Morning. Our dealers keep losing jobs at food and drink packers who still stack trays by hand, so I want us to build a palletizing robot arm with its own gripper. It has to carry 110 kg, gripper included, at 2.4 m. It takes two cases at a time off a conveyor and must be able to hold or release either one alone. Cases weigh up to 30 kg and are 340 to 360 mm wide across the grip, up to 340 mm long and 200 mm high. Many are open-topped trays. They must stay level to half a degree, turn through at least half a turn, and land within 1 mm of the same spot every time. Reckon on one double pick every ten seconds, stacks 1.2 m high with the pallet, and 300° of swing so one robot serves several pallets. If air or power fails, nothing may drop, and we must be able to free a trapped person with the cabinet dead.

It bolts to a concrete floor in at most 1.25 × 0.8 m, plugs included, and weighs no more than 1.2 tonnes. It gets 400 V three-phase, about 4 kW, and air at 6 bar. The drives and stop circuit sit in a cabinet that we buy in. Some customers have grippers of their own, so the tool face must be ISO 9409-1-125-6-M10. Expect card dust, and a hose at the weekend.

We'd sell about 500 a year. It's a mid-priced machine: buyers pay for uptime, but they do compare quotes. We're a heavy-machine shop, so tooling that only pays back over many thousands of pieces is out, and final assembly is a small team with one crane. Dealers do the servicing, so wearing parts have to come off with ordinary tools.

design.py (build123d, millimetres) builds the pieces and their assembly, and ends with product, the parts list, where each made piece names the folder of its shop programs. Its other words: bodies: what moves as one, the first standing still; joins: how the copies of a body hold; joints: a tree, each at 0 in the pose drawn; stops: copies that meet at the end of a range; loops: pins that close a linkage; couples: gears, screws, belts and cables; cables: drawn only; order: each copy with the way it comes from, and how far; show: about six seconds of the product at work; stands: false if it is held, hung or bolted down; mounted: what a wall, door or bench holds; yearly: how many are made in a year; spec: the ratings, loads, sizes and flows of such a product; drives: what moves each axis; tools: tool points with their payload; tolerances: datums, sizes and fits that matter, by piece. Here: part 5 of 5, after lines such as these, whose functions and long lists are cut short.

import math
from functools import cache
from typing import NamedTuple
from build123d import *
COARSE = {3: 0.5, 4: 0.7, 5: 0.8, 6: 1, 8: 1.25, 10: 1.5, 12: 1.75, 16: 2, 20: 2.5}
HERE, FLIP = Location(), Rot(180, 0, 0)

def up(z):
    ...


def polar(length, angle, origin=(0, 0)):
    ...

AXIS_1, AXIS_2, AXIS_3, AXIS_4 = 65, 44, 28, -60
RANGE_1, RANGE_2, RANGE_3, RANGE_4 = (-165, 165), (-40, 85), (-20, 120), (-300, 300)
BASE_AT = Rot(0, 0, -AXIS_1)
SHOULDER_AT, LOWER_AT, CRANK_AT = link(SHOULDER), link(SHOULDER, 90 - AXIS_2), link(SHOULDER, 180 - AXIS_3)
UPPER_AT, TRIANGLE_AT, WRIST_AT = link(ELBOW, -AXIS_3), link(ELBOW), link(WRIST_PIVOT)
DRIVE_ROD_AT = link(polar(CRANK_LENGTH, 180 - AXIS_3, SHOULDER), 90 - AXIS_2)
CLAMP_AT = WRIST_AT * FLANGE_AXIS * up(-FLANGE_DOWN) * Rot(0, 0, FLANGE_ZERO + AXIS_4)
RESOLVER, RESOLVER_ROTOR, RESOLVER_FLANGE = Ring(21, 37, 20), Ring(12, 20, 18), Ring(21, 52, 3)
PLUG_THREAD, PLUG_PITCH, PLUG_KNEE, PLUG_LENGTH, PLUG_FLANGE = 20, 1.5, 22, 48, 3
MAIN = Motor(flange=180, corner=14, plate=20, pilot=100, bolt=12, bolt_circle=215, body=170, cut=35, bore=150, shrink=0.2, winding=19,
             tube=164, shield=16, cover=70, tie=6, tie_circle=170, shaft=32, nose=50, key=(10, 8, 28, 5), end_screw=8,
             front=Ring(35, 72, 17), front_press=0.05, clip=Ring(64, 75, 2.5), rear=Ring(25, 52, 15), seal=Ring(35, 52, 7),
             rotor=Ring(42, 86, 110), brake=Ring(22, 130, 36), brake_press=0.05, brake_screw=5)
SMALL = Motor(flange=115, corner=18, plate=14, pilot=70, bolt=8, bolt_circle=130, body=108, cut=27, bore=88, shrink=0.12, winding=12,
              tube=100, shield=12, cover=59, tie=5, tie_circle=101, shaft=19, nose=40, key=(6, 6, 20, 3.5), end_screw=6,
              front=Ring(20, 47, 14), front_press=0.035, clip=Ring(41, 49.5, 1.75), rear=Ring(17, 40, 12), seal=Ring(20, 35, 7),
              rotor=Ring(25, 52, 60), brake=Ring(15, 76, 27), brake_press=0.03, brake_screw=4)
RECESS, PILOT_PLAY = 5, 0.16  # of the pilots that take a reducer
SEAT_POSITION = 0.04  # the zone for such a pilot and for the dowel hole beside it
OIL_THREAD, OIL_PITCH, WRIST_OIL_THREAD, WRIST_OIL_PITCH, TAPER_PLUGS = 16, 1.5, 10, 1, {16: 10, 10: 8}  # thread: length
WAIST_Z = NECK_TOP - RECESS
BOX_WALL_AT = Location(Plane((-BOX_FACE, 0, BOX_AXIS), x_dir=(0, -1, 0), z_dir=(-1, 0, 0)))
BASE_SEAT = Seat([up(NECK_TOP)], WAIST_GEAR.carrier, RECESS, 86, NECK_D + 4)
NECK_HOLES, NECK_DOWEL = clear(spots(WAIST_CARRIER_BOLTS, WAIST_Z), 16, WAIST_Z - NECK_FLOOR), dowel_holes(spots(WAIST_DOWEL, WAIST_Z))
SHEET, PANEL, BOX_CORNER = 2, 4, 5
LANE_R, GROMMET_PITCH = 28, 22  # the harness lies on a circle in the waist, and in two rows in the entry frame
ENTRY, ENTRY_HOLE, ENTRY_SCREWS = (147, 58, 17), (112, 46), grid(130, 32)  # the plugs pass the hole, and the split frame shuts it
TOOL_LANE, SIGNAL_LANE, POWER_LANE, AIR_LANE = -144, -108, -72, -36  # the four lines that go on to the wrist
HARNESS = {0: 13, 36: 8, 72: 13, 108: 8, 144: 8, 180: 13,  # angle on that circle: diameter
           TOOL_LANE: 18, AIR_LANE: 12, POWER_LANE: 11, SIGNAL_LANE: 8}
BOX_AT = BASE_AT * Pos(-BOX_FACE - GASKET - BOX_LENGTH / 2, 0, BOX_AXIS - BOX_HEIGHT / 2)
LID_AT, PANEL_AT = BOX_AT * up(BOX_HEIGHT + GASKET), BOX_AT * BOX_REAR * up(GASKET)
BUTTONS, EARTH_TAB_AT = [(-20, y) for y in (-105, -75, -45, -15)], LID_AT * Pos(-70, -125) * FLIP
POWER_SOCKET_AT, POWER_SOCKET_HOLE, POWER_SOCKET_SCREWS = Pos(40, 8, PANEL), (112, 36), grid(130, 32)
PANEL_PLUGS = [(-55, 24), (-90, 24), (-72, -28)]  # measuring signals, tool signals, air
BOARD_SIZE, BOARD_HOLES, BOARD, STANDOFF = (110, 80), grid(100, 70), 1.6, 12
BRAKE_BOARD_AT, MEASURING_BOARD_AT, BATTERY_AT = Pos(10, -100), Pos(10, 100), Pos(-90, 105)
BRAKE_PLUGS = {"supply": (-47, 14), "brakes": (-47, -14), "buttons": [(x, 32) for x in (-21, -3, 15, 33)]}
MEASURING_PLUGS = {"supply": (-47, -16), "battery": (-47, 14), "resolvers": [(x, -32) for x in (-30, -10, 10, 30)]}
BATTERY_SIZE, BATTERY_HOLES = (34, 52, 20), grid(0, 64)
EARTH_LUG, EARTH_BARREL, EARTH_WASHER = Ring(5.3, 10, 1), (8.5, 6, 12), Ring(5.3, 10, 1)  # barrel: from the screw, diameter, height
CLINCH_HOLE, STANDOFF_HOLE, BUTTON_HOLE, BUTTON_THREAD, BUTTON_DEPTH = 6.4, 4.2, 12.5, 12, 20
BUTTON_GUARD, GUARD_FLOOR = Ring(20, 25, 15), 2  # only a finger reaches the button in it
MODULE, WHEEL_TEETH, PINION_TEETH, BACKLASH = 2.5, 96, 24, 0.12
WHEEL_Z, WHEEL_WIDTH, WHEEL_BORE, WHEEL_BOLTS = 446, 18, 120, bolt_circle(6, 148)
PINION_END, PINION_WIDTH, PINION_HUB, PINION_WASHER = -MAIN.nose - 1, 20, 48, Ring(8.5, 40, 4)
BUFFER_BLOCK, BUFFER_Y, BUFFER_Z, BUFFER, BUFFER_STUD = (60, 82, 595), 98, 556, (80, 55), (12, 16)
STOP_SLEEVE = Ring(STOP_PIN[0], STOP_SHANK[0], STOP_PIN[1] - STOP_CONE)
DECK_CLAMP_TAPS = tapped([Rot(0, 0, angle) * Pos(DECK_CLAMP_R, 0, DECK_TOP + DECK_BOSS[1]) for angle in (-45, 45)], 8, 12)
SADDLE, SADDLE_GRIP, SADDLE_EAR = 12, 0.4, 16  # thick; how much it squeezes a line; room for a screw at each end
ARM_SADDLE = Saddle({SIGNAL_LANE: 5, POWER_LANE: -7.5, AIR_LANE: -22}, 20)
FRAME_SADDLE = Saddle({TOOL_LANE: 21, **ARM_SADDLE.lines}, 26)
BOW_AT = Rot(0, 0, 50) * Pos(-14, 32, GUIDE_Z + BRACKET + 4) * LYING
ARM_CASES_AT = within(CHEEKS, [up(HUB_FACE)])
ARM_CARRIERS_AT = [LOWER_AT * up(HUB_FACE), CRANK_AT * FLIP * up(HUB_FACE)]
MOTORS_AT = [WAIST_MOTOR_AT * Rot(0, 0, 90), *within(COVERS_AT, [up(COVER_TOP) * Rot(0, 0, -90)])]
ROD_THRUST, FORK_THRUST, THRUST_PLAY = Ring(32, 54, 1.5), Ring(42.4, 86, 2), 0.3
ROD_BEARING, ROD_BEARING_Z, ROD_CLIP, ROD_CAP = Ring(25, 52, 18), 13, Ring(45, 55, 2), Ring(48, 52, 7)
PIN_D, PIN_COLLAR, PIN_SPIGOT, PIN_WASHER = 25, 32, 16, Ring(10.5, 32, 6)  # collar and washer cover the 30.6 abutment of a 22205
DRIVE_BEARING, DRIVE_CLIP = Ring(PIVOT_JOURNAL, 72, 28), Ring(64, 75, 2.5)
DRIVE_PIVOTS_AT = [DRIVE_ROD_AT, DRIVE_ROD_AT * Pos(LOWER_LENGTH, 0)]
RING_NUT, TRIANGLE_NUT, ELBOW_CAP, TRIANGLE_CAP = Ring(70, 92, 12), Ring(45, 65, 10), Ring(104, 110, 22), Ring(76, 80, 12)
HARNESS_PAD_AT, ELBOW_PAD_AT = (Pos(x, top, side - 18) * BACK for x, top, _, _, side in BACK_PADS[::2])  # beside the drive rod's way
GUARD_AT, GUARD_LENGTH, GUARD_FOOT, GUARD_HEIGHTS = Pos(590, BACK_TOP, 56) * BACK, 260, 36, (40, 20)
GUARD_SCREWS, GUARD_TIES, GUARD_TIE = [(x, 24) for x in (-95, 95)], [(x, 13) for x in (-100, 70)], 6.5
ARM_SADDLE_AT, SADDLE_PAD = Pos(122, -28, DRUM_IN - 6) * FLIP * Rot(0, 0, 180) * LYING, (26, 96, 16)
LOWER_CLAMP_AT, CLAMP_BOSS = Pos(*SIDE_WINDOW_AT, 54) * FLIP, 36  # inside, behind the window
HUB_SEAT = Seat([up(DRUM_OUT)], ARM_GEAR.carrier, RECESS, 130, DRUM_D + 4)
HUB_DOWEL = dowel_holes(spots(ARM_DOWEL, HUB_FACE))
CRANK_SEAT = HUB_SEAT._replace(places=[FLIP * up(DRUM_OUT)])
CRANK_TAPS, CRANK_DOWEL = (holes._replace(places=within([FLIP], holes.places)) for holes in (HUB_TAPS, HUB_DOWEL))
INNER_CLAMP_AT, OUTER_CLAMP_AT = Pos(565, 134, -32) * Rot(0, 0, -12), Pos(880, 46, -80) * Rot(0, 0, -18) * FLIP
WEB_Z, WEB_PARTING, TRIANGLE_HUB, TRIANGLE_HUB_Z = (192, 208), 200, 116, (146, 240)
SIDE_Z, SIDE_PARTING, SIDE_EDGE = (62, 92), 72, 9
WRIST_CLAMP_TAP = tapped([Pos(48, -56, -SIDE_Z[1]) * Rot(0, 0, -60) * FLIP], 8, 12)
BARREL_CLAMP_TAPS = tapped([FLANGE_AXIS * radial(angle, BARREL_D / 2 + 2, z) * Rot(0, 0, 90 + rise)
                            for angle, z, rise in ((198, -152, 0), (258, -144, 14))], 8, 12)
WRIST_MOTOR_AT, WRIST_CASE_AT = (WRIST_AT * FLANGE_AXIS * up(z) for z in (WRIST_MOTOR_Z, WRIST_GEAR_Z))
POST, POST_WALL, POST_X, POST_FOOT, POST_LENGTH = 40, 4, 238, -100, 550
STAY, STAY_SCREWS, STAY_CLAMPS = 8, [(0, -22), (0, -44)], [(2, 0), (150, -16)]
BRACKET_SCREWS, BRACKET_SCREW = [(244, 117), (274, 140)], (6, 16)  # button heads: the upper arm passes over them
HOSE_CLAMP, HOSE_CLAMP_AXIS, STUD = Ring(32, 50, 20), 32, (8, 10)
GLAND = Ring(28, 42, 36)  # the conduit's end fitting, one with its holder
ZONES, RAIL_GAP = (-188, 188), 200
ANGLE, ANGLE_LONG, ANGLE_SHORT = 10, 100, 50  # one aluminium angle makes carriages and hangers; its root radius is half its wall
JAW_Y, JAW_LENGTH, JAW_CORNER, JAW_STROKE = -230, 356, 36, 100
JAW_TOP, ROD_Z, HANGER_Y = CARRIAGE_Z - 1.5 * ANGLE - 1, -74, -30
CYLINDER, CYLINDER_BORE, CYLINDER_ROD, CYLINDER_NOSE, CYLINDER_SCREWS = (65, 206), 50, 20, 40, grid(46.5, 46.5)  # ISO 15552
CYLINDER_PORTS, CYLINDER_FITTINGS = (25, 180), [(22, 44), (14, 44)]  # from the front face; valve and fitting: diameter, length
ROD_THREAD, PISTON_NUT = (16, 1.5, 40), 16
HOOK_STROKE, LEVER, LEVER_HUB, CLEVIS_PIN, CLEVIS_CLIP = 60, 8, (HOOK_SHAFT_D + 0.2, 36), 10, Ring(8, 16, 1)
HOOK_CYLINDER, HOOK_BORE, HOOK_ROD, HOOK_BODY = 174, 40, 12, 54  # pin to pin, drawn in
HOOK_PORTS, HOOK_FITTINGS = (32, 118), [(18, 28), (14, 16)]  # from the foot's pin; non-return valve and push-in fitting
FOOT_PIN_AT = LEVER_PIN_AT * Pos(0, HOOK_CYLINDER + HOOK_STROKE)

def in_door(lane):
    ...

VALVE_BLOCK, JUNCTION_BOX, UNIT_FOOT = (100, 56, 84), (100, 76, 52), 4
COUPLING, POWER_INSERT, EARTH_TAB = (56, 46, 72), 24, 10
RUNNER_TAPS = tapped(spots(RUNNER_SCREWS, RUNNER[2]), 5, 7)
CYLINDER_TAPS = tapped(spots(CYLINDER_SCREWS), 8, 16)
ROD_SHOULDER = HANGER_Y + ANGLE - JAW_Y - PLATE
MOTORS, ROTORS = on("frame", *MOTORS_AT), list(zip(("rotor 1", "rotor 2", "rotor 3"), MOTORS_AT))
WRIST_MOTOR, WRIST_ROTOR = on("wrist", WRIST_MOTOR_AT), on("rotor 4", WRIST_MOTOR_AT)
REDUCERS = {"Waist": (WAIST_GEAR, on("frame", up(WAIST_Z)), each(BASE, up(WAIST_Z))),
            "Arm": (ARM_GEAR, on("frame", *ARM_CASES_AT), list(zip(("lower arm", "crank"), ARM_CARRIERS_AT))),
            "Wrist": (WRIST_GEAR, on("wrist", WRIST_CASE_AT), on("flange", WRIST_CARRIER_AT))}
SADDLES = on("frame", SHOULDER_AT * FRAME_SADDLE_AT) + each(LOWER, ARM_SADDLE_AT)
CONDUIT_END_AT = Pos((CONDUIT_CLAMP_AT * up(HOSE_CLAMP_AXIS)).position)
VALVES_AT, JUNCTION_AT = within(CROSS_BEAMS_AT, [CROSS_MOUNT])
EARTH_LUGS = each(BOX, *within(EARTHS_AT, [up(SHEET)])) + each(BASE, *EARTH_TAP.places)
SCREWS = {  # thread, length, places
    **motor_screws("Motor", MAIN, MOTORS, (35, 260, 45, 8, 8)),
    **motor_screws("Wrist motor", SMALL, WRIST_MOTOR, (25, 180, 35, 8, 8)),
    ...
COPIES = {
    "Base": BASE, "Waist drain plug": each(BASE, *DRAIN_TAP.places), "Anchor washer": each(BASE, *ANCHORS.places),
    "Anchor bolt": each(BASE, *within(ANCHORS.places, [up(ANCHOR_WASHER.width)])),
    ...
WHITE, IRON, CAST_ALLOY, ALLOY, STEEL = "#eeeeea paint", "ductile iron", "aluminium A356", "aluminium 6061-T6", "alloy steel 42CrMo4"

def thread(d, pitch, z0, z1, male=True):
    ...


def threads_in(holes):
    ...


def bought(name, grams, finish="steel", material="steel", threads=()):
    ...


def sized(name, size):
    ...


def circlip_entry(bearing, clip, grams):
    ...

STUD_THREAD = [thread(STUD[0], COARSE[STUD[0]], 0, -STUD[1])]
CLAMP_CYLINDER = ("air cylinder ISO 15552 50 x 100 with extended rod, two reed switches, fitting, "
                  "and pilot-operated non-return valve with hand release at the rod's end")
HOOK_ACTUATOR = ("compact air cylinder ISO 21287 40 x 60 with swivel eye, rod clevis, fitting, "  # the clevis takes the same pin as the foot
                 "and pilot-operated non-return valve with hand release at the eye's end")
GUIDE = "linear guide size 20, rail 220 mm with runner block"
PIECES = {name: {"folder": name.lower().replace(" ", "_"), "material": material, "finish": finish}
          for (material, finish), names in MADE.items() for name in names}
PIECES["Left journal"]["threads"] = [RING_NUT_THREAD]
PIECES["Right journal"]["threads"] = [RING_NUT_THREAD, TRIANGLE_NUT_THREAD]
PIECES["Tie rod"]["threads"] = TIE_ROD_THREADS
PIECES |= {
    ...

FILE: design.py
    "Brake button": bought("sealed push button M12, 24 V 3 A", 8, "black plastic", "brass", [thread(BUTTON_THREAD, 0.75, 0, -14)]),
    "Button nut": bought("panel nut M12x0.75", 2, "chrome", "brass", [thread(BUTTON_THREAD, 0.75, 0, 2.5, False)]),
    "Tool dowel": {"bought": "ISO2338 10x20"}, "Tool washer": {"bought": "ISO7089 M10"}, "Pad washer": {"bought": "ISO7089 M10"},
    "Bracket screw": {"bought": "ISO7380 M{}x{}".format(*BRACKET_SCREW)}, "Clevis clip": {"bought": "DIN6799 8"}, "Hook bearing washer": {"bought": "ISO7089 M6"},
    "Pin washer": bought(sized("hardened shaft end washer", PIN_WASHER), 34), "Pinion washer": bought(sized("shaft end washer", PINION_WASHER), 37),
    "Ring nut": bought("lock nut KM14 M70x2", 230, threads=[thread(RING_NUT.bore, 2, 0, RING_NUT.width, False)]),
    "Triangle nut": bought("lock nut KM9 M45x1.5", 120, threads=[thread(TRIANGLE_NUT.bore, 1.5, 0, TRIANGLE_NUT.width, False)]),
    "Drive circlip": circlip_entry(DRIVE_BEARING, DRIVE_CLIP, 18), "Rod circlip": circlip_entry(ROD_BEARING, ROD_CLIP, 9),
    "Rod thrust washer": bought(sized("polymer thrust washer ISO 6525", ROD_THRUST), 3, "light grey plastic", "acetal (POM)"),
    "Rod cap": bought("sealing cap VK 52 x 7", 16, WHITE, "rubber NBR"), "Triangle cap": bought("sealing cap VK 80 x 12", 45, WHITE, "rubber NBR"),
    "Oil plug": bought("oil plug DIN 908 M16x1.5 with seal ring", 22, threads=[thread(OIL_THREAD, OIL_PITCH, 0, -12)]),
    "Damper": bought("polyurethane buffer 80 x 55, 95 Shore A, between steel plates, with M12 stud", 540, "light grey plastic",
                     threads=[thread(BUFFER_STUD[0], COARSE[BUFFER_STUD[0]], 0, -BUFFER_STUD[1])]),  # drawn as one solid
    "Stop sleeve": bought(sized("polyurethane bush, 90 Shore A,", STOP_SLEEVE), 100, "grey plastic", "TPE"),
    "Power socket": bought("keyed heavy-duty connector size 24B with hood, 690 V 40 A", 650, "dark grey paint", "aluminium"),
    "Signal socket": bought("keyed connector M17, 8 poles, 24 V 3 A", 80, "chrome", "zinc", [thread(PLUG_THREAD, PLUG_PITCH, 0, -14)]),
    "Tool socket": bought("keyed connector M23, 19 poles, 24 V 8 A", 130, "chrome", "zinc", [thread(PLUG_THREAD, PLUG_PITCH, 0, -14)]),
    "Air inlet": bought("bulkhead push-in air fitting 12 mm", 80, "chrome", "brass", [thread(PLUG_THREAD, PLUG_PITCH, 0, -14)]),
    "Battery": bought("primary lithium battery pack 3.6 V 7 Ah with protection and plug", 70, "blue plastic", "ABS"),
    "Hose clamp": bought("conduit holder 32 mm with M8 stud", 40, "black plastic", "PA6", STUD_THREAD),
    "Conduit gland": bought("end holder for 28 mm corrugated conduit, with swivel gland and M8 stud", 75, "black plastic", "PA6", STUD_THREAD),
    "Tool coupling": bought("keyed coupling for air and 24 V signals with M8 stud", 220, "#3b4a5a plastic", "PA6", STUD_THREAD),
    "Regulator": bought("air pressure regulator G1/4 with gauge and non-return inlet", 320, "#3b4a5a plastic", "aluminium"),
    "Valve block": bought("valve block, four bistable 5/2 solenoid valves 24 V 1 W", 800, "#5b8db8 plastic", "aluminium"),
    "Junction box": bought("junction box IP67 with terminals 24 V", 350, "grey plastic", "aluminium"),
    "Guide rail": bought(GUIDE, 490), "Runner block": bought(GUIDE, 300, threads=threads_in(RUNNER_TAPS)),
    "Clamp cylinder": bought(CLAMP_CYLINDER, 1370, "aluminium", "aluminium", threads_in(CYLINDER_TAPS)),
    "Clamp piston": bought(CLAMP_CYLINDER, 780, "chrome", threads=[thread(*ROD_THREAD[:2], ROD_SHOULDER, ROD_SHOULDER + ROD_THREAD[2])]),
    "Hook cylinder": bought(HOOK_ACTUATOR, 600, "aluminium", "aluminium"), "Hook piston": bought(HOOK_ACTUATOR, 260, "chrome"),
    "Clevis pin": bought("clevis pin 10 x 28 with groove", 21),
}
for bright in ("Cover screw", "Waist case screw", "Motor screw", "Motor tie screw", "Wrist motor screw", "Wrist motor tie screw", "Pivot screw"):
    PIECES[bright]["finish"] = "zinc steel"


def reducer_seat(seat, dowels):
    """Its floor is datum A and its pilot B; the dowel hole is reamed in the set-up that finishes both."""
    floor, pilot = ((seat.places[0] * Pos(seat.d / 2 - inset, 0, -depth)).position for inset, depth in ((5, seat.depth), (0, seat.depth / 2)))
    return {"datums": [floor, pilot], "features": [{"at": at, "size": "H7", "position": SEAT_POSITION}
                                                   for at in (pilot, (dowels.places[0] * up(-dowels.depth / 2)).position)]}


TOLERANCES = {"Base": reducer_seat(BASE_SEAT, NECK_DOWEL), "Lower arm": reducer_seat(HUB_SEAT, HUB_DOWEL),
              "Crank": reducer_seat(CRANK_SEAT, CRANK_DOWEL)}


# ---------------------------------------------------------------- joins and order of assembly

def ids(name, k=0, sets=1):
    """The copies of a piece; or the k-th of several equal sets of them."""
    count = len(COPIES[name]) // sets
    return [f"{name}-{n}" for n in range(k * count + 1, (k + 1) * count + 1)]


def place_of(copy):
    name, _, number = copy.rpartition("-")
    return COPIES[name][int(number) - 1][1]


def heading(place, way=(0, 0, 1)):
    return [round(v, 6) for v in (place * Pos(*way)).position - place.position]


def joined(first, second, how):
    """Joins each copy of the first piece to the copy of the second, or to the listed copy, that it belongs to."""
    a, b = ids(first), ids(second) if isinstance(second, str) else second
    return [[copy, b[k * len(b) // len(a)], how] for k, copy in enumerate(a)]


TOP, BELOW = (0, 0, 1), (0, 0, -1)


def put(names, way=TOP, travel=None, k=0, sets=1):
    """One step. The way is given in the first copy's own axes; a screw travels its length."""
    names = [names] if isinstance(names, str) else names
    copies = [copy for name in names for copy in ids(name, k, sets)]
    return {"put": copies, "from": heading(place_of(copies[0]), way), "travel": travel or SCREWS[names[0]][1] + 2}


def one_by_one(name, travel):
    return [put(name, TOP, travel, k, len(COPIES[name])) for k in range(len(COPIES[name]))]


def first(names, k=0, sets=1):
    return {"put": put(names, TOP, 1, k, sets)["put"]}


def group(name, steps, way, travel):
    """Builds a group aside and brings it in; the way is given in the axes of its first copy."""
    lead = next(step["put"][0] for step in steps if "put" in step)
    return [{"group": name, "steps": steps}, {"put": [f"@{name}"], "from": heading(place_of(lead), way), "travel": travel}]


def rings(bearing):
    return [f"{bearing} inner", f"{bearing} outer"]


def reducer(name):
    return [f"{name} reducer {part}" for part in ("case", "carrier", "seal")] + rings(f"{name} main bearing")


def motor_steps(name, k=0, sets=1):
    def step(parts, way=TOP, travel=None):
        return put([f"{name} {part}" for part in parts.split(", ")], way, travel, k, sets)
    # The shaft is pressed through the front bearing, whose inner ring rests on a sleeve; the seal goes in after it.
    return [first(f"{name} flange", k, sets), step("front bearing inner, front bearing outer", TOP, 40), step("circlip", TOP, 20),
            *group(f"{name} rotor {k + 1}", [first(f"{name} shaft", k, sets), step("rotor", TOP, 220),
                                             step("rear bearing inner, rear bearing outer", TOP, 120)], TOP, 90),
            step("seal", TOP, 60), step("O-ring", BELOW, 20),
            *group(f"{name} stator {k + 1}", [first(f"{name} housing", k, sets), step("stator", TOP, 170)], TOP, 250),
            *group(f"{name} shield {k + 1}", [first(f"{name} end shield", k, sets), step("wave spring", BELOW, 25),
                                              step("bearing O-ring", BELOW, 20)], TOP, 100),
            step("brake, brake disc", TOP, 70), step("brake screw"),
            step("resolver, resolver rotor", TOP, 30), step("resolver screw"), step("cover", TOP, 80), step("tie screw"),
            step("power plug, signal plug", TOP, 15), step("plug screw"), step("key", TOP, 15)]


def pivot_steps(k):
    """The thrust washers are slid in from the fork's end."""
    return [put("Fork thrust washer", (2 * k - 1, 0, 0), 100, k, 2), put("Drive shaft", BELOW, 90, k, 2), put("Drive cup", TOP, 35, k, 2),
            put("Pivot screw", k=k, sets=3)]


def drive_eye_steps(k):
    return [put(rings("Drive bearing"), TOP, 45, k, 2), put("Drive circlip", TOP, 15, k, 2)]


def rod_steps(rod, ends):
    steps = [first(rod), *(put("Rod eye", (-1, 0, 0), 15, k, 4) for k in ends)]
    return steps + [put(names, TOP, 40, k, 4) for k in ends for names in ("Rod seal", rings("Rod bearing"), "Rod circlip")]


def pin_steps(*ends):
    return [put(name, TOP, 35, k, 4) for k in ends for name in ("Rod pin", "Rod thrust washer")]


def rod_end_steps(*ends):
    return [put(name, TOP, travel, k, 4) for k in ends for name, travel in (("Pin washer", 25), ("Pin screw", None), ("Rod cap", 15))]


def rail_steps():
    """Each runner covers the last two screws of its rail, and is slid off them."""
    step = put("Rail screw")
    free, covered = ([copy for k, copy in enumerate(step["put"]) if k % 4 // 2 == half] for half in (0, 1))
    return [step | {"put": free}, step | {"put": covered, "aside": dict.fromkeys(ids("Runner block"), heading(CLAMP_AT, (0, JAW_STROKE, 0)))}]


def jaw_steps(k):
    def step(names, way=TOP, travel=None):
        return put(names, way, travel, k, 2)
    hooks = [first("Hook shaft", k, 2), step("Hook lever", TOP, 110), put("Hook arm", BELOW, 40, 2 * k, 4),
             put("Hook arm", TOP, 40, 2 * k + 1, 4), step("Hook bar", TOP, 240), step("Hook", (-1, 0, 0), 25),
             put("Hook bearing", (-1, 0, 0), 25, 2 * k, 4), put("Hook bearing", (1, 0, 0), 25, 2 * k + 1, 4)]
    return [step("Cylinder hanger", (0, -1, 0), 30), step("Angle screw"),
            step(["Clamp cylinder", "Clamp piston"], BELOW, 260), step("Cylinder screw"),
            *group(f"jaw {k + 1}", [first("Carriage", k, 2), step("Jaw plate", (0, -1, 0), 60), step("Jaw screw"),
                                    put("Grip pad", BELOW, 15, k, 4), step("Clevis foot", (0, 1, 0), 20), step("Clevis foot screw")], TOP, 120),
            step("Carriage screw"), step("Piston nut", TOP, 25), *group(f"hook row {k + 1}", hooks, (-1, 0, 0), 40),
            step("Hook bearing washer", TOP, 10), step("Hook bearing screw"),
            step(["Hook cylinder", "Hook piston"], (-1, 0, 0), 50),
            *(put(name, way, 35, n, 4) for n in (k, k + 2) for name, way in (("Clevis pin", TOP), ("Clevis clip", (-1, 0, 0))))]


def off_pilot(step, hub):
    """A hub comes in sideways, and is then pushed onto its reducer."""
    return {"put": step["put"], "path": [heading(hub, (0, 0, -RECESS - 0.5)), [v * step["travel"] for v in step["from"]]]}


def hose_clamps(*numbers):
    return [put("Hose clamp", TOP, 15, k, len(COPIES["Hose clamp"])) for k in numbers]


def arm_reducer_steps(k):
    """The case is screwed to its cheek before anything hangs on it."""
    return [*group(f"reducer {k + 2}", [first(reducer("Arm"), k, 2), put("Arm face O-ring", BELOW, 15, k, 2)], TOP, 160),
            put("Arm case screw", k=k, sets=2)]


def hub_steps(k):
    return [put("Carrier dowel", TOP, 145, k + 1, 3), put("Arm carrier washer", TOP, 30, k, 2), put("Arm carrier screw", k=k, sets=2)]


THROUGH_WINDOW = {"put": ["Hose clamp-6"], "path": [heading(UPPER_AT, way) for way in ((0, 0, 12), (-130, 22, 0), (0, 0, 110))]}
LOWER_STEPS = group("lower arm", [first("Lower arm"), put("Arm saddle", (0, 1, 0), 25), put("Saddle screw", k=1, sets=2)], (1, 0, 0), 400)
CRANK_STEPS = group("crank", [first("Crank"), *drive_eye_steps(0)], (1, 0.3, 0), 420)
ORDER = [
    first("Base"), put("Lifting screw"), put("Carrier dowel", TOP, 20, 0, 3), put("Waist drain plug", TOP, 15),
    *group("cable tube", [first("Cable tube"), put("Tube O-ring", TOP, 230), put("Tube liner", TOP, 290)], TOP, 70),
    # The waist reducer is screwed to the upturned frame; its carrier is then screwed on from inside the base, which stands on trestles.
    *group("frame", [first("Frame"), put("Tube seal", TOP, 70),
                     *group("waist reducer", [first([*reducer("Waist"), "Waist reducer input"]), put("Waist reducer O-ring", TOP, 70),
                                              put("Centre gear", TOP, 50), put("Centre gear screw")], BELOW, 70),
                     put("Waist case screw", TOP, 90), put("Waist face O-ring", BELOW, 15),
                     put("Stop pin", TOP, 80), put("Stop sleeve", TOP, 100), put("Stop pin screw", TOP, 25),
                     *one_by_one("Damper", 18)[:4], *hose_clamps(0, 1), *pin_steps(0)], TOP, 250),
    put("Waist carrier washer", TOP, 20), put("Waist carrier screw"),
    *arm_reducer_steps(0), LOWER_STEPS[0], off_pilot(LOWER_STEPS[1], ARM_CARRIERS_AT[0]), *hub_steps(0),
    *arm_reducer_steps(1), CRANK_STEPS[0], off_pilot(CRANK_STEPS[1], ARM_CARRIERS_AT[1]), *hub_steps(1),
    *group("guide", [first("Harness guide"), put("Frame saddle", (0, 1, 0), 25), put("Saddle screw", k=0, sets=2)], (-1, 0.3, 0), 420),
    put("Guide screw"), *hose_clamps(2, 3, 4), *one_by_one("Damper", 18)[4:],
    *(step for k in range(2) for step in (
        put("Arm reducer O-ring", TOP, 30, k, 2), put("Gearbox cover", TOP, 50, k, 2), put("Cover screw", k=k, sets=2),
        *group(f"motor {k + 2}", [*motor_steps("Motor", k + 1, 3), put("Arm reducer input", BELOW, 50, k, 2),
                                  put("Arm input screw", k=k, sets=2)], TOP, 120),
        put("Motor screw", k=k + 1, sets=3))),
    *group("motor 1", [*motor_steps("Motor", 0, 3), put("Waist pinion", BELOW, 50), put("Pinion washer", TOP, 15), put("Pinion screw")], TOP, 80),
    put("Motor screw", k=0, sets=3), *(put("Oil plug", TOP, 20, k, 3) for k in range(3)),
    *(step for k in range(2) for step in (put(rings("Elbow bearing"), TOP, 40, k, 4), put("Elbow seal", BELOW, 20, k, 3))),
    put("Elbow spacer", TOP, 140),
    *group("upper arm", [first("Upper arm"), THROUGH_WINDOW, *hose_clamps(6), *drive_eye_steps(1), *(step for k in range(2) for step in (
        put(rings("Wrist bearing"), TOP, 40, k, 2), put("Wrist seal", BELOW, 20, k, 2)))], (0, 1, 0), 200),
    put("Right journal", TOP, 90), put("Left journal", TOP, 90), put("Tie rod", TOP, 380),
    *(put(name, TOP, travel, k, 2) for name, travel in (("Tie washer", 40), ("Tie nut", 40), ("Ring nut", 110)) for k in range(2)),
    put("Elbow cap", TOP, 30), put("Drive rod", (0, 1, 0), 200), *pivot_steps(0), *pivot_steps(1),
    *group("wrist", [first("Wrist housing"), *pin_steps(3),
                     *group("adapter", [first("Wrist adapter"), put("Adapter O-ring", TOP, 20)], BELOW, 70),
                     put("Adapter washer", TOP, 45), put("Adapter screw"),
                     *group("wrist reducer", [first(reducer("Wrist")), put("Wrist reducer O-ring", TOP, 30)], BELOW, 60),
                     put("Wrist case screw"), put("Wrist face O-ring", BELOW, 15),
                     *group("tool disc", [first("Tool disc"), put("Disc dowel", TOP, 15)], BELOW, 20),
                     put("Disc screw"), *one_by_one("Wrist oil plug", 20),
                     *group("motor 4", [*motor_steps("Wrist motor"), put("Wrist reducer input", BELOW, 40), put("Wrist input screw")], TOP, 100),
                     *one_by_one("Wrist motor screw", 220), put("Cable bracket", (1, 0, 0), 120), put("Bracket screw", TOP, 20),
                     put("Hose post", (0, 1, 0), 30), put("Post screw", TOP, 55), put("Hose stay", BELOW, 20), put("Stay screw", TOP, 50),
                     put("Tool coupling", TOP, 15), put("Stud nut", TOP, 10, 0, 2)], (1, -0.5, 0), 160),
    put("Wrist shaft", BELOW, 190), put("Shaft head screw"), put("Wrist shim", TOP, 30), put("Wrist cup", TOP, 60), put("Pivot screw", k=2, sets=3),
    *group("triangle", [first("Triangle"), put(rings("Elbow bearing"), BELOW, 40, 2, 4), put(rings("Elbow bearing"), TOP, 60, 3, 4),
                        put("Elbow seal", BELOW, 20, 2, 3), *pin_steps(1, 2),
                        *group("front rod", rod_steps("Front rod", (2, 3)), (-1, 0, 0), 40), *rod_end_steps(2)], TOP, 110),
    put("Triangle nut", TOP, 40), put("Triangle cap", TOP, 20), put("Pad washer", TOP, 10), put("Pad screw"),
    *group("rear rod", rod_steps("Rear rod", (0, 1)), (-1, 0, 0), 40), *rod_end_steps(0, 1, 3),
    put("Cable guard", TOP, 50), put("Guard screw"), *hose_clamps(7, 8, 9, 10, 11),
    put("Box gasket", TOP, 20), put("Box spacer", TOP, 10),
    *group("connector box", [first("Connector box"), put("Box corner", TOP, 170), put("Standoff", BELOW, 20), put("Lid nut", TOP, 10),
                             put("Panel nut", TOP, 10), put("Entry nut", TOP, 10), put("Earth nut", TOP, 10)], (-1, 0, 0), 40),
    *(put(name, TOP, 15, k, len(EARTH_LUGS)) for k in range(len(EARTH_LUGS)) for name in ("Earth lug", "Earth washer", "Earth screw")),
    put("Box screw"), put("Entry frame", TOP, 20), put("Entry screw"),
    put(["Brake board", "Measuring board", "Battery"], TOP, 170), put("Board screw"), put("Panel gasket", TOP, 20),
    put("Connector panel", TOP, 20), put("Panel screw"), put(["Power socket", "Signal socket", "Tool socket", "Air inlet"], TOP, 40),
    put("Socket screw"), put("Lid gasket", TOP, 20),
    *group("lid", [first("Box lid"), put("Earth tab", TOP, 10), put("Button guard", TOP, 10), put("Brake button", TOP, 40),
                   put("Button nut", TOP, 25)], TOP, 40),
    put("Lid screw"),
    *group("clamp", [first("Top plate"), put("Tool dowel", TOP, 20), put("Tool spigot", TOP, 20), put("Long beam", TOP, 20),
                     put("Cross beam", TOP, 60), put("Beam screw", TOP, 65),
                     put(["Regulator", "Hose bracket", "Valve block", "Junction box"], TOP, 20), put("Unit screw"),
                     put("Conduit gland", TOP, 15), put("Stud nut", TOP, 10, 1, 2),
                     put(["Guide rail", "Runner block"], TOP, 30), *rail_steps(), *jaw_steps(0), *jaw_steps(1),
                     put("Plate bracket", (0, -1, 0), 30), put("Plate bracket screw"),
                     put("Fixed plate", (0, -1, 0), 60), put("Fixed plate screw"), put("Grip pad", BELOW, 15, 1, 2)], BELOW, 160),
    put("Tool washer", TOP, 10), put("Tool screw"), *one_by_one("Anchor washer", 10), *one_by_one("Anchor bolt", 45),
]

JOINS = [
    *(join for motor in ("Motor", "Wrist motor") for part, seat in (
        ("seal", "flange"), ("rotor", "shaft"), ("front bearing inner", "shaft"), ("rear bearing inner", "shaft"),
        ("front bearing outer", "flange"), ("brake disc", "shaft"), ("resolver rotor", "shaft"),
        ("stator", "housing"))  # the housing is warmed to 150 C for it
      for join in joined(f"{motor} {part}", f"{motor} {seat}", "press")),
    *joined("Box corner", "Connector box", "weld"), *joined("Earth tab", "Box lid", "weld"),
    *(join for nut in ("Standoff", "Lid nut", "Panel nut", "Earth nut") for join in joined(nut, "Connector box", "press")),
    *joined("Tube seal", "Frame", "press"),
    *joined("Rod pin", ["Frame-1", "Triangle-1", "Triangle-1", "Wrist housing-1"], "press"),
    *joined("Rod eye", ["Rear rod-1", "Front rod-1"], "weld"),  # MAG fillets, 3 mm
    *joined("Rod seal", "Rod eye", "press"), *joined("Rod cap", "Rod eye", "press"), *joined("Triangle cap", "Triangle", "press"),
    *joined("Elbow bearing outer", ["Lower arm-1", "Triangle-1"], "press"), *joined("Wrist bearing outer", "Upper arm", "press"),
    *joined("Elbow seal", ["Lower arm-1", "Lower arm-1", "Triangle-1"], "press"),
    *(join for name in ("Right journal", "Left journal", "Wrist seal") for join in joined(name, "Upper arm", "press")),
    *joined("Elbow cap", "Upper arm", "glue"),  # set in sealant, which is cut for service
    *joined("Tool dowel", "Top plate", "press"), *joined("Tool spigot", "Top plate", "press"), *joined("Disc dowel", "Tool disc", "press"),
    *joined("Carrier dowel", ["Base-1", "Lower arm-1", "Crank-1"], "press"),
    *joined("Tube liner", "Cable tube", "glue"), *joined("Stop sleeve", "Stop pin", "glue"),
    *(join for pair in (("Hook", "Hook bar"), ("Hook arm", "Hook bar"), ("Hook arm", "Hook shaft"), ("Hook lever", "Hook shaft"))
      for join in joined(*pair, "weld")),  # TIG
    *joined("Grip pad", ["Jaw plate-1", "Jaw plate-2", "Fixed plate-1", "Fixed plate-1"], "glue"),
]

# ---------------------------------------------------------------- joints

ACROSS, UPRIGHT = [0, 1, 0], [0, 0, 1]
HOOK_WAY = heading(place_of("Hook shaft-1"))


def hinge(name, body, moves, place, axis, limits=None, now=0, **more):
    joint = {"name": name, "type": "hinge", "on": body, "moves": moves, "at": place.position, "axis": axis, **more}
    return joint | {"range": [limit - now for limit in limits]} if limits else joint


def slide(name, body, moves, copy, way, stroke):
    return {"name": name, "type": "slide", "on": body, "moves": moves, "at": place_of(copy).position,
            "axis": heading(place_of(copy), way), "range": [0, stroke]}


JOINTS = [
    hinge("axis 1", "base", "frame", up(WAIST_Z), UPRIGHT, RANGE_1, AXIS_1),
    # The controller also keeps the arms 25 to 155 degrees apart, and the tool off the robot, so the ends of these two ranges
    # need different angles of the other axis; each is given with one
    hinge("axis 2", "frame", "lower arm", ARM_CASES_AT[0], ACROSS, RANGE_2, AXIS_2, after={"axis 3": 25 - AXIS_3}),
    hinge("axis 3", "frame", "crank", ARM_CASES_AT[1], ACROSS, RANGE_3, AXIS_3, after={"axis 2": 55 - AXIS_2}),
    hinge("elbow", "lower arm", "upper arm", UPPER_AT, ACROSS),
    hinge("crank pin", "crank", "drive rod", DRIVE_ROD_AT, ACROSS),
    hinge("triangle", "upper arm", "triangle", UPPER_AT * up(WEB_PARTING), ACROSS),
    hinge("rear rod", "frame", "rear rod", place_of("Rod bearing inner-1"), ACROSS),
    hinge("front rod", "triangle", "front rod", place_of("Rod bearing inner-3"), ACROSS),
    hinge("wrist pivot", "upper arm", "wrist", WRIST_AT, ACROSS),
    # This is the robot's own range. The clamp's tool data limit it to -150 .. 120 degrees, which the conduit follows.
    hinge("axis 4", "wrist", "flange", WRIST_CASE_AT, UPRIGHT, RANGE_4, AXIS_4),
    hinge("centre gear", "frame", "centre gear", up(WHEEL_Z), UPRIGHT),
    hinge("rotor 1", "frame", "rotor 1", MOTORS_AT[0], UPRIGHT),
    hinge("rotor 2", "frame", "rotor 2", MOTORS_AT[1], ACROSS),
    hinge("rotor 3", "frame", "rotor 3", MOTORS_AT[2], ACROSS),
    hinge("rotor 4", "wrist", "rotor 4", WRIST_MOTOR_AT, UPRIGHT),
    *(joint for k in (1, 2) for joint in (
        slide(f"jaw {k}", "flange", f"jaw {k}", f"Clamp piston-{k}", BELOW, JAW_STROKE),
        hinge(f"hook shaft {k}", f"jaw {k}", f"hooks {k}", place_of(f"Hook shaft-{k}"), HOOK_WAY),
        hinge(f"hook cylinder {k}", f"jaw {k}", f"hook cylinder {k}", place_of(f"Hook cylinder-{k}"), HOOK_WAY),
        slide(f"hooks {k}", f"hook cylinder {k}", f"hook piston {k}", f"Hook piston-{k}", (0, 1, 0), HOOK_STROKE))),
]
LOOPS = [
    {"between": ["drive rod", "upper arm"], "at": DRIVE_PIVOTS_AT[1].position, "axis": ACROSS},
    {"between": ["rear rod", "triangle"], "at": place_of("Rod bearing inner-2").position, "axis": ACROSS},
    {"between": ["front rod", "wrist"], "at": place_of("Rod bearing inner-4").position, "axis": ACROSS},
    *({"between": [f"hook piston {k}", f"hooks {k}"], "at": place_of(f"Clevis pin-{k + 2}").position, "axis": HOOK_WAY} for k in (1, 2)),
]


def through_reducer(follows, drive, name, k=1, sign=1):
    return {"follows": follows, "drive": drive, "ratio": sign * REDUCERS[name][0].ratio, "unit": True,
            "between": [f"{name} reducer input-{k}", f"{name} reducer carrier-{k}"]}


COUPLES = [through_reducer("centre gear", "axis 1", "Waist", sign=-1),
           {"follows": "rotor 1", "drive": "centre gear", "ratio": -WHEEL_TEETH / PINION_TEETH, "between": ["Waist pinion-1", "Centre gear-1"]},
           through_reducer("rotor 2", "axis 2", "Arm"), through_reducer("rotor 3", "axis 3", "Arm", 2), through_reducer("rotor 4", "axis 4", "Wrist")]

# Rated torque: the motor's 24 or 5 N m x ratio x 0.8; the reducers are rated 3136, 4900 and 412 N m. Cylinders at 6 bar.
DRIVES = [
    *({"joint": f"axis {k}", "by": [f"Motor stator-{k}", f"Motor rotor-{k}"], "rated": rated, "peak": peak, "speed": speed, "brake": True}
      for k, rated, peak, speed in ((1, 2700, 6000, 145), (2, 3700, 7500, 110), (3, 3700, 7000, 120))),
    {"joint": "axis 4", "by": ["Wrist motor stator-1", "Wrist motor rotor-1"], "rated": 225, "peak": 500, "speed": 400, "brake": True},
    *({"joint": f"jaw {k}", "by": [f"Clamp cylinder-{k}", f"Clamp piston-{k}"], "rated": 990, "peak": 1170, "speed": 250} for k in (1, 2)),
    *({"joint": f"hooks {k}", "by": [f"Hook cylinder-{k}", f"Hook piston-{k}"], "rated": 630, "peak": 750, "speed": 200} for k in (1, 2)),
]


def go(a1, a2, a3, a4, seconds):
    return {"move": {"axis 1": a1 - AXIS_1, "axis 2": a2 - AXIS_2, "axis 3": a3 - AXIS_3, "axis 4": a4 - AXIS_4}, "seconds": seconds}


def work(name, stroke):
    return {"move": {f"{name} {k}": stroke for k in (1, 2)}, "seconds": 0.5}


# Open the hooks, go down to the conveyor, grip, lift, shut the hooks, swing to the pallet, open the hooks above the layer, set down,
# let go and return.
SHOW = [work("hooks", HOOK_STROKE), go(65, 54, 29, -60, 0.5), work("jaw", JAW_STROKE), go(65, 12, 8, -60, 0.9), work("hooks", 0),
        go(-45, 8, 6, 120, 1.3), work("hooks", HOOK_STROKE), go(-45, 38, 47, 120, 0.9), work("jaw", 0), go(-45, 14, 14, 120, 0.7),
        go(AXIS_1, AXIS_2, AXIS_3, AXIS_4, 1.3), work("hooks", 0)]

# ---------------------------------------------------------------- cables and hoses

BLACK, GREY, BLUE, GREEN = "black rubber", "dark grey plastic", "#2f9be0 plastic", "#7fb52a plastic"
# The harness hangs slack in the base, and twists over the 0.9 to 1.1 m from the entry frame to the clamps on the deck and the saddle
# on the guide, in robot cable for 360 degrees a metre; the twist is drawn between these two heights
TWIST_Z, SAG = (150, 484), 44
# The arm's lines in their clamps: along the pivots, across
BUNDLE = {TOOL_LANE: (7, 0), AIR_LANE: (-6.5, -7.5), POWER_LANE: (-10, 3.5), SIGNAL_LANE: (-3, 11.5)}
CONDUIT_Z = -SIDE_Z[1] - POST - STAY - HOSE_CLAMP_AXIS


def run(body, frame, *corners):
    """A fixed stretch of cable on one body; each corner is rounded as widely as its legs allow."""
    points = [(frame * Pos(*corner)).position for corner in corners]
    legs = [b - a for a, b in zip(points, points[1:])]
    turns = [0, *(math.tan(math.radians(a.get_angle(b)) / 2) + 1e-3 for a, b in zip(legs, legs[1:])), 0]
    radii = [leg.length / (a + b + 1e-3) for leg, a, b in zip(legs, turns, turns[1:])]
    cuts = [0, *(turn * min(pair) for turn, pair in zip(turns[1:], zip(radii, radii[1:]))), 0]
    return [[body, start + leg.normalized() * along, leg.normalized()] for start, leg, a, b in zip(points, legs, cuts, cuts[1:])
            for along in ((a, leg.length - b) if leg.length - a - b > 3 else (a if b else leg.length,))]


def cable(d, finish, *runs):
    return {"d": d, "finish": finish, "through": [point for stretch in runs for point in stretch]}


def in_box(place, x, y, z):
    return (BASE_AT.inverse() * place * Pos(x, y, z)).position


def from_socket(x, y):
    return [in_box(PANEL_AT * POWER_SOCKET_AT, x, y, -POWER_INSERT - length) for length in (0, 45)]


def from_panel(k):
    return [in_box(PANEL_AT, *PANEL_PLUGS[k], -length) for length in (10, 65)]


def from_board(board, plug, rise=50):
    return [in_box(BOX_AT * board, *plug, STANDOFF + BOARD + z) for z in (0, rise)]


def into_lug(k, rise):
    return [in_box(EARTH_LUGS[k][1], EARTH_BARREL[0], 0, EARTH_BARREL[2] + z) for z in (rise, 0)]


def into_plug(copy, frame=HERE, straight=52):
    return [(frame.inverse() * place_of(copy) * Pos(PLUG_LENGTH + length, 0, PLUG_KNEE)).position for length in (straight, 0)]


def through_waist(source, lane, rise, *onward, top_y=None):
    """From the connector box through the base and up the tube to the frame."""
    x, y = polar(LANE_R, lane)
    door = [(BOX_WALL_AT * Pos(*in_door(lane), z)).position for z in (72, ENTRY[2] + 2, -4, -50)]
    low = door[0].Z - SAG
    return (run("base", BASE_AT, *source, *door[:2]) + run("base", BASE_AT, *door[2:], (-190, door[0].Y, low), (x, y, low), (x, y, TWIST_Z[0]))
            + run("frame", HERE, (x, y, TWIST_Z[1]), (x, top_y or y, rise), *onward))


def in_clamp(place, *along, aside=0):
    return [(place * Pos(x, aside, HOSE_CLAMP_AXIS)).position for x in along]


def through_cheek(k, aside):
    """Through a clamp on the deck, and the slot of the right (0) or the left (1) cheek."""
    before, slot = in_clamp(DECK_CLAMP_TAPS.places[k], -50, 108, aside=aside)
    return [before, slot, (slot.X, math.copysign(300, slot.Y), slot.Z)]


def bundled(lane, stretch):
    """One line of a bundle that follows this stretch."""
    along, across = BUNDLE[lane]
    normals = [way.cross(Vector(ACROSS)).normalized() for _, _, way in stretch]
    return [[body, point + way.cross(normal) * along + normal * across, way] for (body, point, way), normal in zip(stretch, normals)]


def in_saddle(place, saddle, lane, *along):
    return [(place * Pos(saddle.lines[lane], HARNESS[lane] / 2, z)).position for z in along]


def to_shoulder(source, lane):
    """Through the waist, and along the guide to its saddle."""
    before, *grip = in_saddle(SADDLES[0][1], FRAME_SADDLE, lane, -38, -SADDLE / 2, 0, SADDLE)
    return through_waist(source, lane, 566 + FRAME_SADDLE.lines[lane] / 2, before, grip[0], top_y=before.Y) + run("frame", HERE, *grip[1:])


def inside_lower_arm(lane):
    """Over the bow to the arm's saddle, through the clamp behind the side window, and out at the back."""
    middle, top = in_clamp(LOWER_CLAMP_AT, 0)[0], in_clamp(ELBOW_PAD_AT, 0)[0]
    return (run("frame", SHOULDER_AT, *in_saddle(BOW_AT, ARM_SADDLE, lane, -1, 0))
            + run("lower arm", LOWER_AT, *in_saddle(ARM_SADDLE_AT, ARM_SADDLE, lane, SADDLE, -4 * SADDLE))
            + bundled(lane, run("lower arm", LOWER_AT, middle - (60, 0, 0), middle + (60, 0, 0), (700, middle.Y, -14), (780, 50, 0),
                                (845, top.Y, top.Z), (885, top.Y, top.Z))))


def along_lower_arm():
    """The tool cable lies on the arm's back, behind the guard."""
    top = in_clamp(ELBOW_PAD_AT, 0)[0] + (0, 0, BUNDLE[TOOL_LANE][0])
    ties = [(GUARD_AT * Pos(x, -HARNESS[TOOL_LANE] / 2, GUARD_TIES[0][1])).position for x in (-200, 170)]
    return run("lower arm", LOWER_AT, (-20, 64, 36), (100, 100, 36), *in_clamp(HARNESS_PAD_AT, -40, 50), *ties, top - (60, 0, 0), top - (20, 0, 0))


def over_elbow_and_wrist(lane):
    """The loop in the upper arm pays out 130 mm as the elbow folds. At the wrist the lines cross the pivot's axis, and only bend."""
    return bundled(lane, run("lower arm", LOWER_AT, *in_clamp(ELBOW_PAD_AT, -10, 10))
                   + run("upper arm", UPPER_AT, (-70, 110, 36), (-56, 236, 20), (130, 236, 0), (270, 214, 0), (335, 142, 0), (440, 130, 0),
                         *in_clamp(INNER_CLAMP_AT, -45, 130), (800, 70, -112), *in_clamp(OUTER_CLAMP_AT, 10))
                   + run("upper arm", UPPER_AT, (990, 18, -138), (996, 16, -138)) + run("wrist", WRIST_AT, *in_clamp(WRIST_CLAMP_TAP.places[0], -10, 8)))


def round_wrist(lane, straight, *onward):
    """From the wrist's clamp round the reducer."""
    along, across = BUNDLE[lane]
    return run("wrist", WRIST_AT, *in_clamp(WRIST_CLAMP_TAP.places[0] * up(-along), 12, straight, aside=-across), *onward)


def round_barrel(lane, lead_in, *onward):
    """From the wrist's clamp through the two on the barrel."""
    along, across = BUNDLE[lane]
    rear, right = (place * up(-along) for place in BARREL_CLAMP_TAPS.places)
    return (round_wrist(lane, 100, *in_clamp(rear, -lead_in, 10, aside=across))
            + run("wrist", WRIST_AT, *in_clamp(right, -10, 60, aside=across), *onward))


def motor_leads(body, place, m):
    """From the two plugs to the winding with its thermistor, the brake and the resolver."""
    (x, y), wall, z = m.lead_way, m.body / 2 - 8, m.cover_z + m.plug_pad.position.Z
    return [cable(m.body // 31, BLACK, run(body, place, (wall, y, z), (x, y, z), (x, y, m.stack_z + m.rotor.width + m.winding))),
            cable(2, BLACK, run(body, place, (wall, y - 6, z - 4), (x - 2, y - 6, z - 4))),
            cable(2.5, GREY, run(body, place, (wall, -y, z + 3), (x, -y, z + 3), (*polar(RESOLVER.outside / 2, 30), z + 7)))]


def from_conduit(aside, drop):
    return [(CONDUIT_END_AT * Pos(aside, 0, -z)).position for z in (HOSE_CLAMP.width / 2, drop)]


def valve_port(valve, port):
    return [(VALVES_AT * Pos((valve - 1.5) * VALVE_BLOCK[0] / 4, -VALVE_BLOCK[1] / 2 - length, 14 + 14 * port)).position
            for length in (0, 30 + 9 * valve)]


def port_side(port):
    """Where tubes enter the side of a clamp cylinder's valve (0) or fitting (1)."""
    return HANGER_Y + ANGLE + CYLINDER_PORTS[port] + (1 - 2 * port) * CYLINDER_FITTINGS[port][0] / 2


def pilot_tubes(zone):
    """From the other port's fitting to the non-return valve, on the clamp cylinder and on the hook cylinder."""
    x, side, foot = ZONES[zone], math.copysign(1, ZONES[zone]), FOOT_PIN_AT.position
    valve, fitting = (foot.Y - port + way * size[0] / 2 for port, size, way in zip(HOOK_PORTS, HOOK_FITTINGS, (-1, 1)))
    return [cable(4, BLUE, run("flange", CLAMP_AT, *((side * 140, port_side(port), ROD_Z) for port in (1, 0)))),
            cable(4, BLUE, run(f"hook cylinder {zone + 1}", CLAMP_AT, *((x + HOOK_BODY / 2 + 8, JAW_Y - foot.Z, z) for z in (fitting, valve))))]


def clamp_tube(zone, port):
    side, down, end = math.copysign(1, ZONES[zone]), (58, 88)[port], port_side(port)
    x, round_disc = side * 118, [(-95, 112 + 7 * port, 36), (50, 112 + 7 * port, 36)] * zone
    return cable(6, BLUE, run("flange", CLAMP_AT, *valve_port(2 + zone, port), *round_disc, (x, down, 36), (x, down, ROD_Z), (x, end, ROD_Z)))


def hook_tube(zone, port):
    """It hangs in a loop before the jaw."""
    x, y, z = ZONES[zone], JAW_Y - FOOT_PIN_AT.position.Z, FOOT_PIN_AT.position.Y - HOOK_PORTS[port]
    out, low = x + 150 + 20 * port, z - 50
    return cable(6, BLUE, run("flange", CLAMP_AT, *valve_port(zone, port), (-180 + 9 * zone, -185, 54 + 14 * port),
                              (-175, y + 7 * zone, 14 + 8 * port), (x + 50, y, 14 + 8 * port)),
                 run(f"hook cylinder {zone + 1}", CLAMP_AT, (out, y, low / 2), (out, y, low), (x + 105, y, low), (x + 70, y, z),
                     (x + HOOK_BODY / 2 + HOOK_FITTINGS[port][1], y, z)))


POWER = [from_socket(x, 7) for x in (-12, 36, 12, -36)]
SIGNAL = [from_board(MEASURING_BOARD_AT, plug) for plug in MEASURING_PLUGS["resolvers"]]

# Supplies, all from the controller's cabinet, where the stop buttons open both drive contactors and the four brake outputs:
# - 3 x 400 V from four servo drives, 30 A peak (axis 4: 10 A): power socket, 4 x 4 mm2 cables with a brake pair, power plugs, stators.
# - 24 V 4 A for the brakes, from four relay contacts: power socket, diodes of the brake board, brake pairs. Without power they hold.
#   The board's service lamps are read with the lid off.
# - 24 V 4 A for release by hand, which no stop opens: two pins of the power socket, which also take a rescue supply when the
#   cabinet is dead; fuse of the brake board, four guarded buttons, brake pairs. The arm is slung before a button is pressed.
# - 24 V 0.3 A for measuring: signal socket, measuring board (5 V, 3.3 V, 7 V 10 kHz carrier, RS-485; the battery pulses
#   the resolvers and counts their turns), four resolver cables, signal plugs, resolvers.
# - 24 V 1 A and air at 6 bar for the clamp: tool socket and air inlet, tool cable and hose, coupling, conduit;
#   junction box to the valves and reed switches, regulator to the valves and cylinders. The grip outlasts a loss of air or power, and a burst tube.
# - Earth: power socket to the box, box to lid and box to base, each lead on screws of its own; each motor by its cable's fourth core.
# Cable ties, most push-in fittings and the splices of the brake pairs behind the socket are left out
CABLES = [
    cable(HARNESS[180], BLACK, through_waist(POWER[0], 180, 548, (58, 78, 548), (58, 252, 560), (-39, 252, 575), *into_plug("Motor power plug-1"))),
    cable(HARNESS[144], GREY, through_waist(SIGNAL[0], 144, 562, (42, 88, 562), (42, 238, 590), (-75, 238, 590), *into_plug("Motor signal plug-1"))),
    *(cable(HARNESS[lane], GREY, through_waist(sources[k + 1], lane, 531, *through_cheek(k, aside), *into_plug(f"Motor {kind} plug-{k + 2}")))
      for kind, sources, aside, lanes in (("power", POWER, -6, (0, 72)), ("signal", SIGNAL, 9, (36, 108))) for k, lane in enumerate(lanes)),
    *(cable(HARNESS[lane], GREY, to_shoulder(source, lane), inside_lower_arm(lane), over_elbow_and_wrist(lane),
            round_wrist(lane, 105 - out, (292 - out, -135 + out, -126), (298, -84 + out, -70 - out),
                        *into_plug(f"Wrist motor {kind} plug-1", WRIST_AT, 60 - out)))
      for kind, source, lane, out in (("power", POWER[3], POWER_LANE, 0), ("signal", SIGNAL[3], SIGNAL_LANE, 14))),
    cable(HARNESS[AIR_LANE], BLUE, to_shoulder(from_panel(2), AIR_LANE), inside_lower_arm(AIR_LANE), over_elbow_and_wrist(AIR_LANE),
          round_barrel(AIR_LANE, 50, (291, -50, 148), (291, 32, 148))),
    cable(HARNESS[TOOL_LANE], BLACK, to_shoulder(from_panel(1), TOOL_LANE), along_lower_arm(), over_elbow_and_wrist(TOOL_LANE),
          round_barrel(TOOL_LANE, 30, (306, -40, 126), (306, 32, 126))),
    cable(GLAND.bore, BLACK, run("wrist", WRIST_AT, (312, 88, 136), (328, 190, 136), (322, 190, CONDUIT_Z), (240, 370, CONDUIT_Z), (240, 480, CONDUIT_Z)),
          run("wrist", WRIST_AT, (240, 490, CONDUIT_Z), (240, 566, CONDUIT_Z), (388, 566, CONDUIT_Z), (388, 490, CONDUIT_Z)),
          run("wrist", WRIST_AT, (388, 432, CONDUIT_Z), (388, 365, CONDUIT_Z), (560, 155, -330), (555, 95, -50)),  # 0.9 m hang free
          run("flange", CLAMP_AT * CONDUIT_END_AT, (25, -15, 130), (0, 0, 90), (0, 0, 46)),
          run("flange", CLAMP_AT * CONDUIT_END_AT, (0, 0, 10), (0, 0, -10))),
    *(lead for body, place in MOTORS for lead in motor_leads(body, place, MAIN)), *motor_leads(*WRIST_MOTOR[0], SMALL),
    *(cable(7, GREY, run("base", BASE_AT, *from_socket(x, -8), *from_board(BRAKE_BOARD_AT, BRAKE_PLUGS[plug], 40)[::-1]))
      for x, plug in ((30, "supply"), (44, "brakes"))),
    *(cable(4, GREY, run("base", BASE_AT, *(in_box(LID_AT, *button, SHEET + GUARD_FLOOR - BUTTON_DEPTH - z) for z in (0, 30)),
                         *from_board(BRAKE_BOARD_AT, plug, 30)[::-1]))
      for button, plug in zip(BUTTONS, BRAKE_PLUGS["buttons"])),
    cable(7, GREY, run("base", BASE_AT, *from_panel(0), *from_board(MEASURING_BOARD_AT, MEASURING_PLUGS["supply"])[::-1])),
    cable(3, BLACK, run("base", BASE_AT, *(in_box(BOX_AT * BATTERY_AT, 0, 9, STANDOFF + BATTERY_SIZE[2] + z) for z in (0, 20)),
                        *from_board(MEASURING_BOARD_AT, MEASURING_PLUGS["battery"], 38)[::-1])),
    *(cable(4, GREEN, run("base", BASE_AT, *start, *into_lug(k, rise))) for k, (rise, start) in enumerate((
        (40, from_socket(16, -8)), (40, [in_box(EARTH_TAB_AT, 0, 0, EARTH_TAB + z) for z in (0, 35)]), (45, into_lug(3, 60)[::-1])))),
    *(cable(d, finish, run("flange", CLAMP_AT, *corners)) for d, finish, corners in (
        (8, GREY, [*from_conduit(6, 49), (245, -245, 62), (245, -15, 70)]),
        (10, BLUE, [*from_conduit(-6, 55), (-125, -240, 56), (-125, 90, 54), (-125, 182, 88), (-174, 182, 88)]),
        (10, BLUE, [(-210, 161, 88), (-210, 115, 88), (-237, 60, 70), (-237, 15, 70)]),
        (6, GREY, [(200, 60, 75), (150, 60, 70), (70, 135, 58), (-110, 135, 58), (-222, 55, 80), (-222, 15, 80)]),
        (4, GREY, [(200, 75, 60), (175, 75, 60), (175, 75, ROD_Z + CYLINDER[0] / 2)]),
        (4, GREY, [(200, 45, 58), (170, 45, 58), (110, 100, 20), (-175, 95, 20), (-175, 95, ROD_Z + CYLINDER[0] / 2)]))),
    *(tube(zone, port) for tube in (clamp_tube, hook_tube) for zone in (0, 1) for port in (0, 1)),
    *(tube for zone in (0, 1) for tube in pilot_tubes(zone)),
]

product = {
    "name": "Four-axis palletizing robot, 110 kg, 2.4 m, with two-zone case clamp",
    "yearly": 500,
    "pieces": PIECES,
    "bodies": {body: [f"{name}-{n}" for name, places in COPIES.items() for n, (its, _) in enumerate(places, 1) if its == body]
               for body in ["base", *(joint["moves"] for joint in JOINTS)]},
    "joins": JOINS,
    "tolerances": TOLERANCES,
    "joints": JOINTS,
    "loops": LOOPS,
    "couples": COUPLES,
    "stops": [{"joint": f"{joint} {k}", "at": end, "between": [f"{unit} piston-{k}", f"{unit} cylinder-{k}"]}
              for joint, unit, stroke in (("jaw", "Clamp", JAW_STROKE), ("hooks", "Hook", HOOK_STROKE)) for k in (1, 2) for end in (0, stroke)],
    "drives": DRIVES,
    "tools": [{"on": "Tool disc-1", "at": CLAMP_AT.position, "payload_kg": 110}],  # the 110 kg include the clamp
    "cables": CABLES,
    "order": ORDER,
    "show": SHOW,
    "stands": False,
    "mounted": ["Base-1", *ids("Anchor bolt")],
    "spec": {"grams": 965000, "volts": 400, "watts": 4000, "mates": [["Tool disc-1", "PCD 125"]]},
}
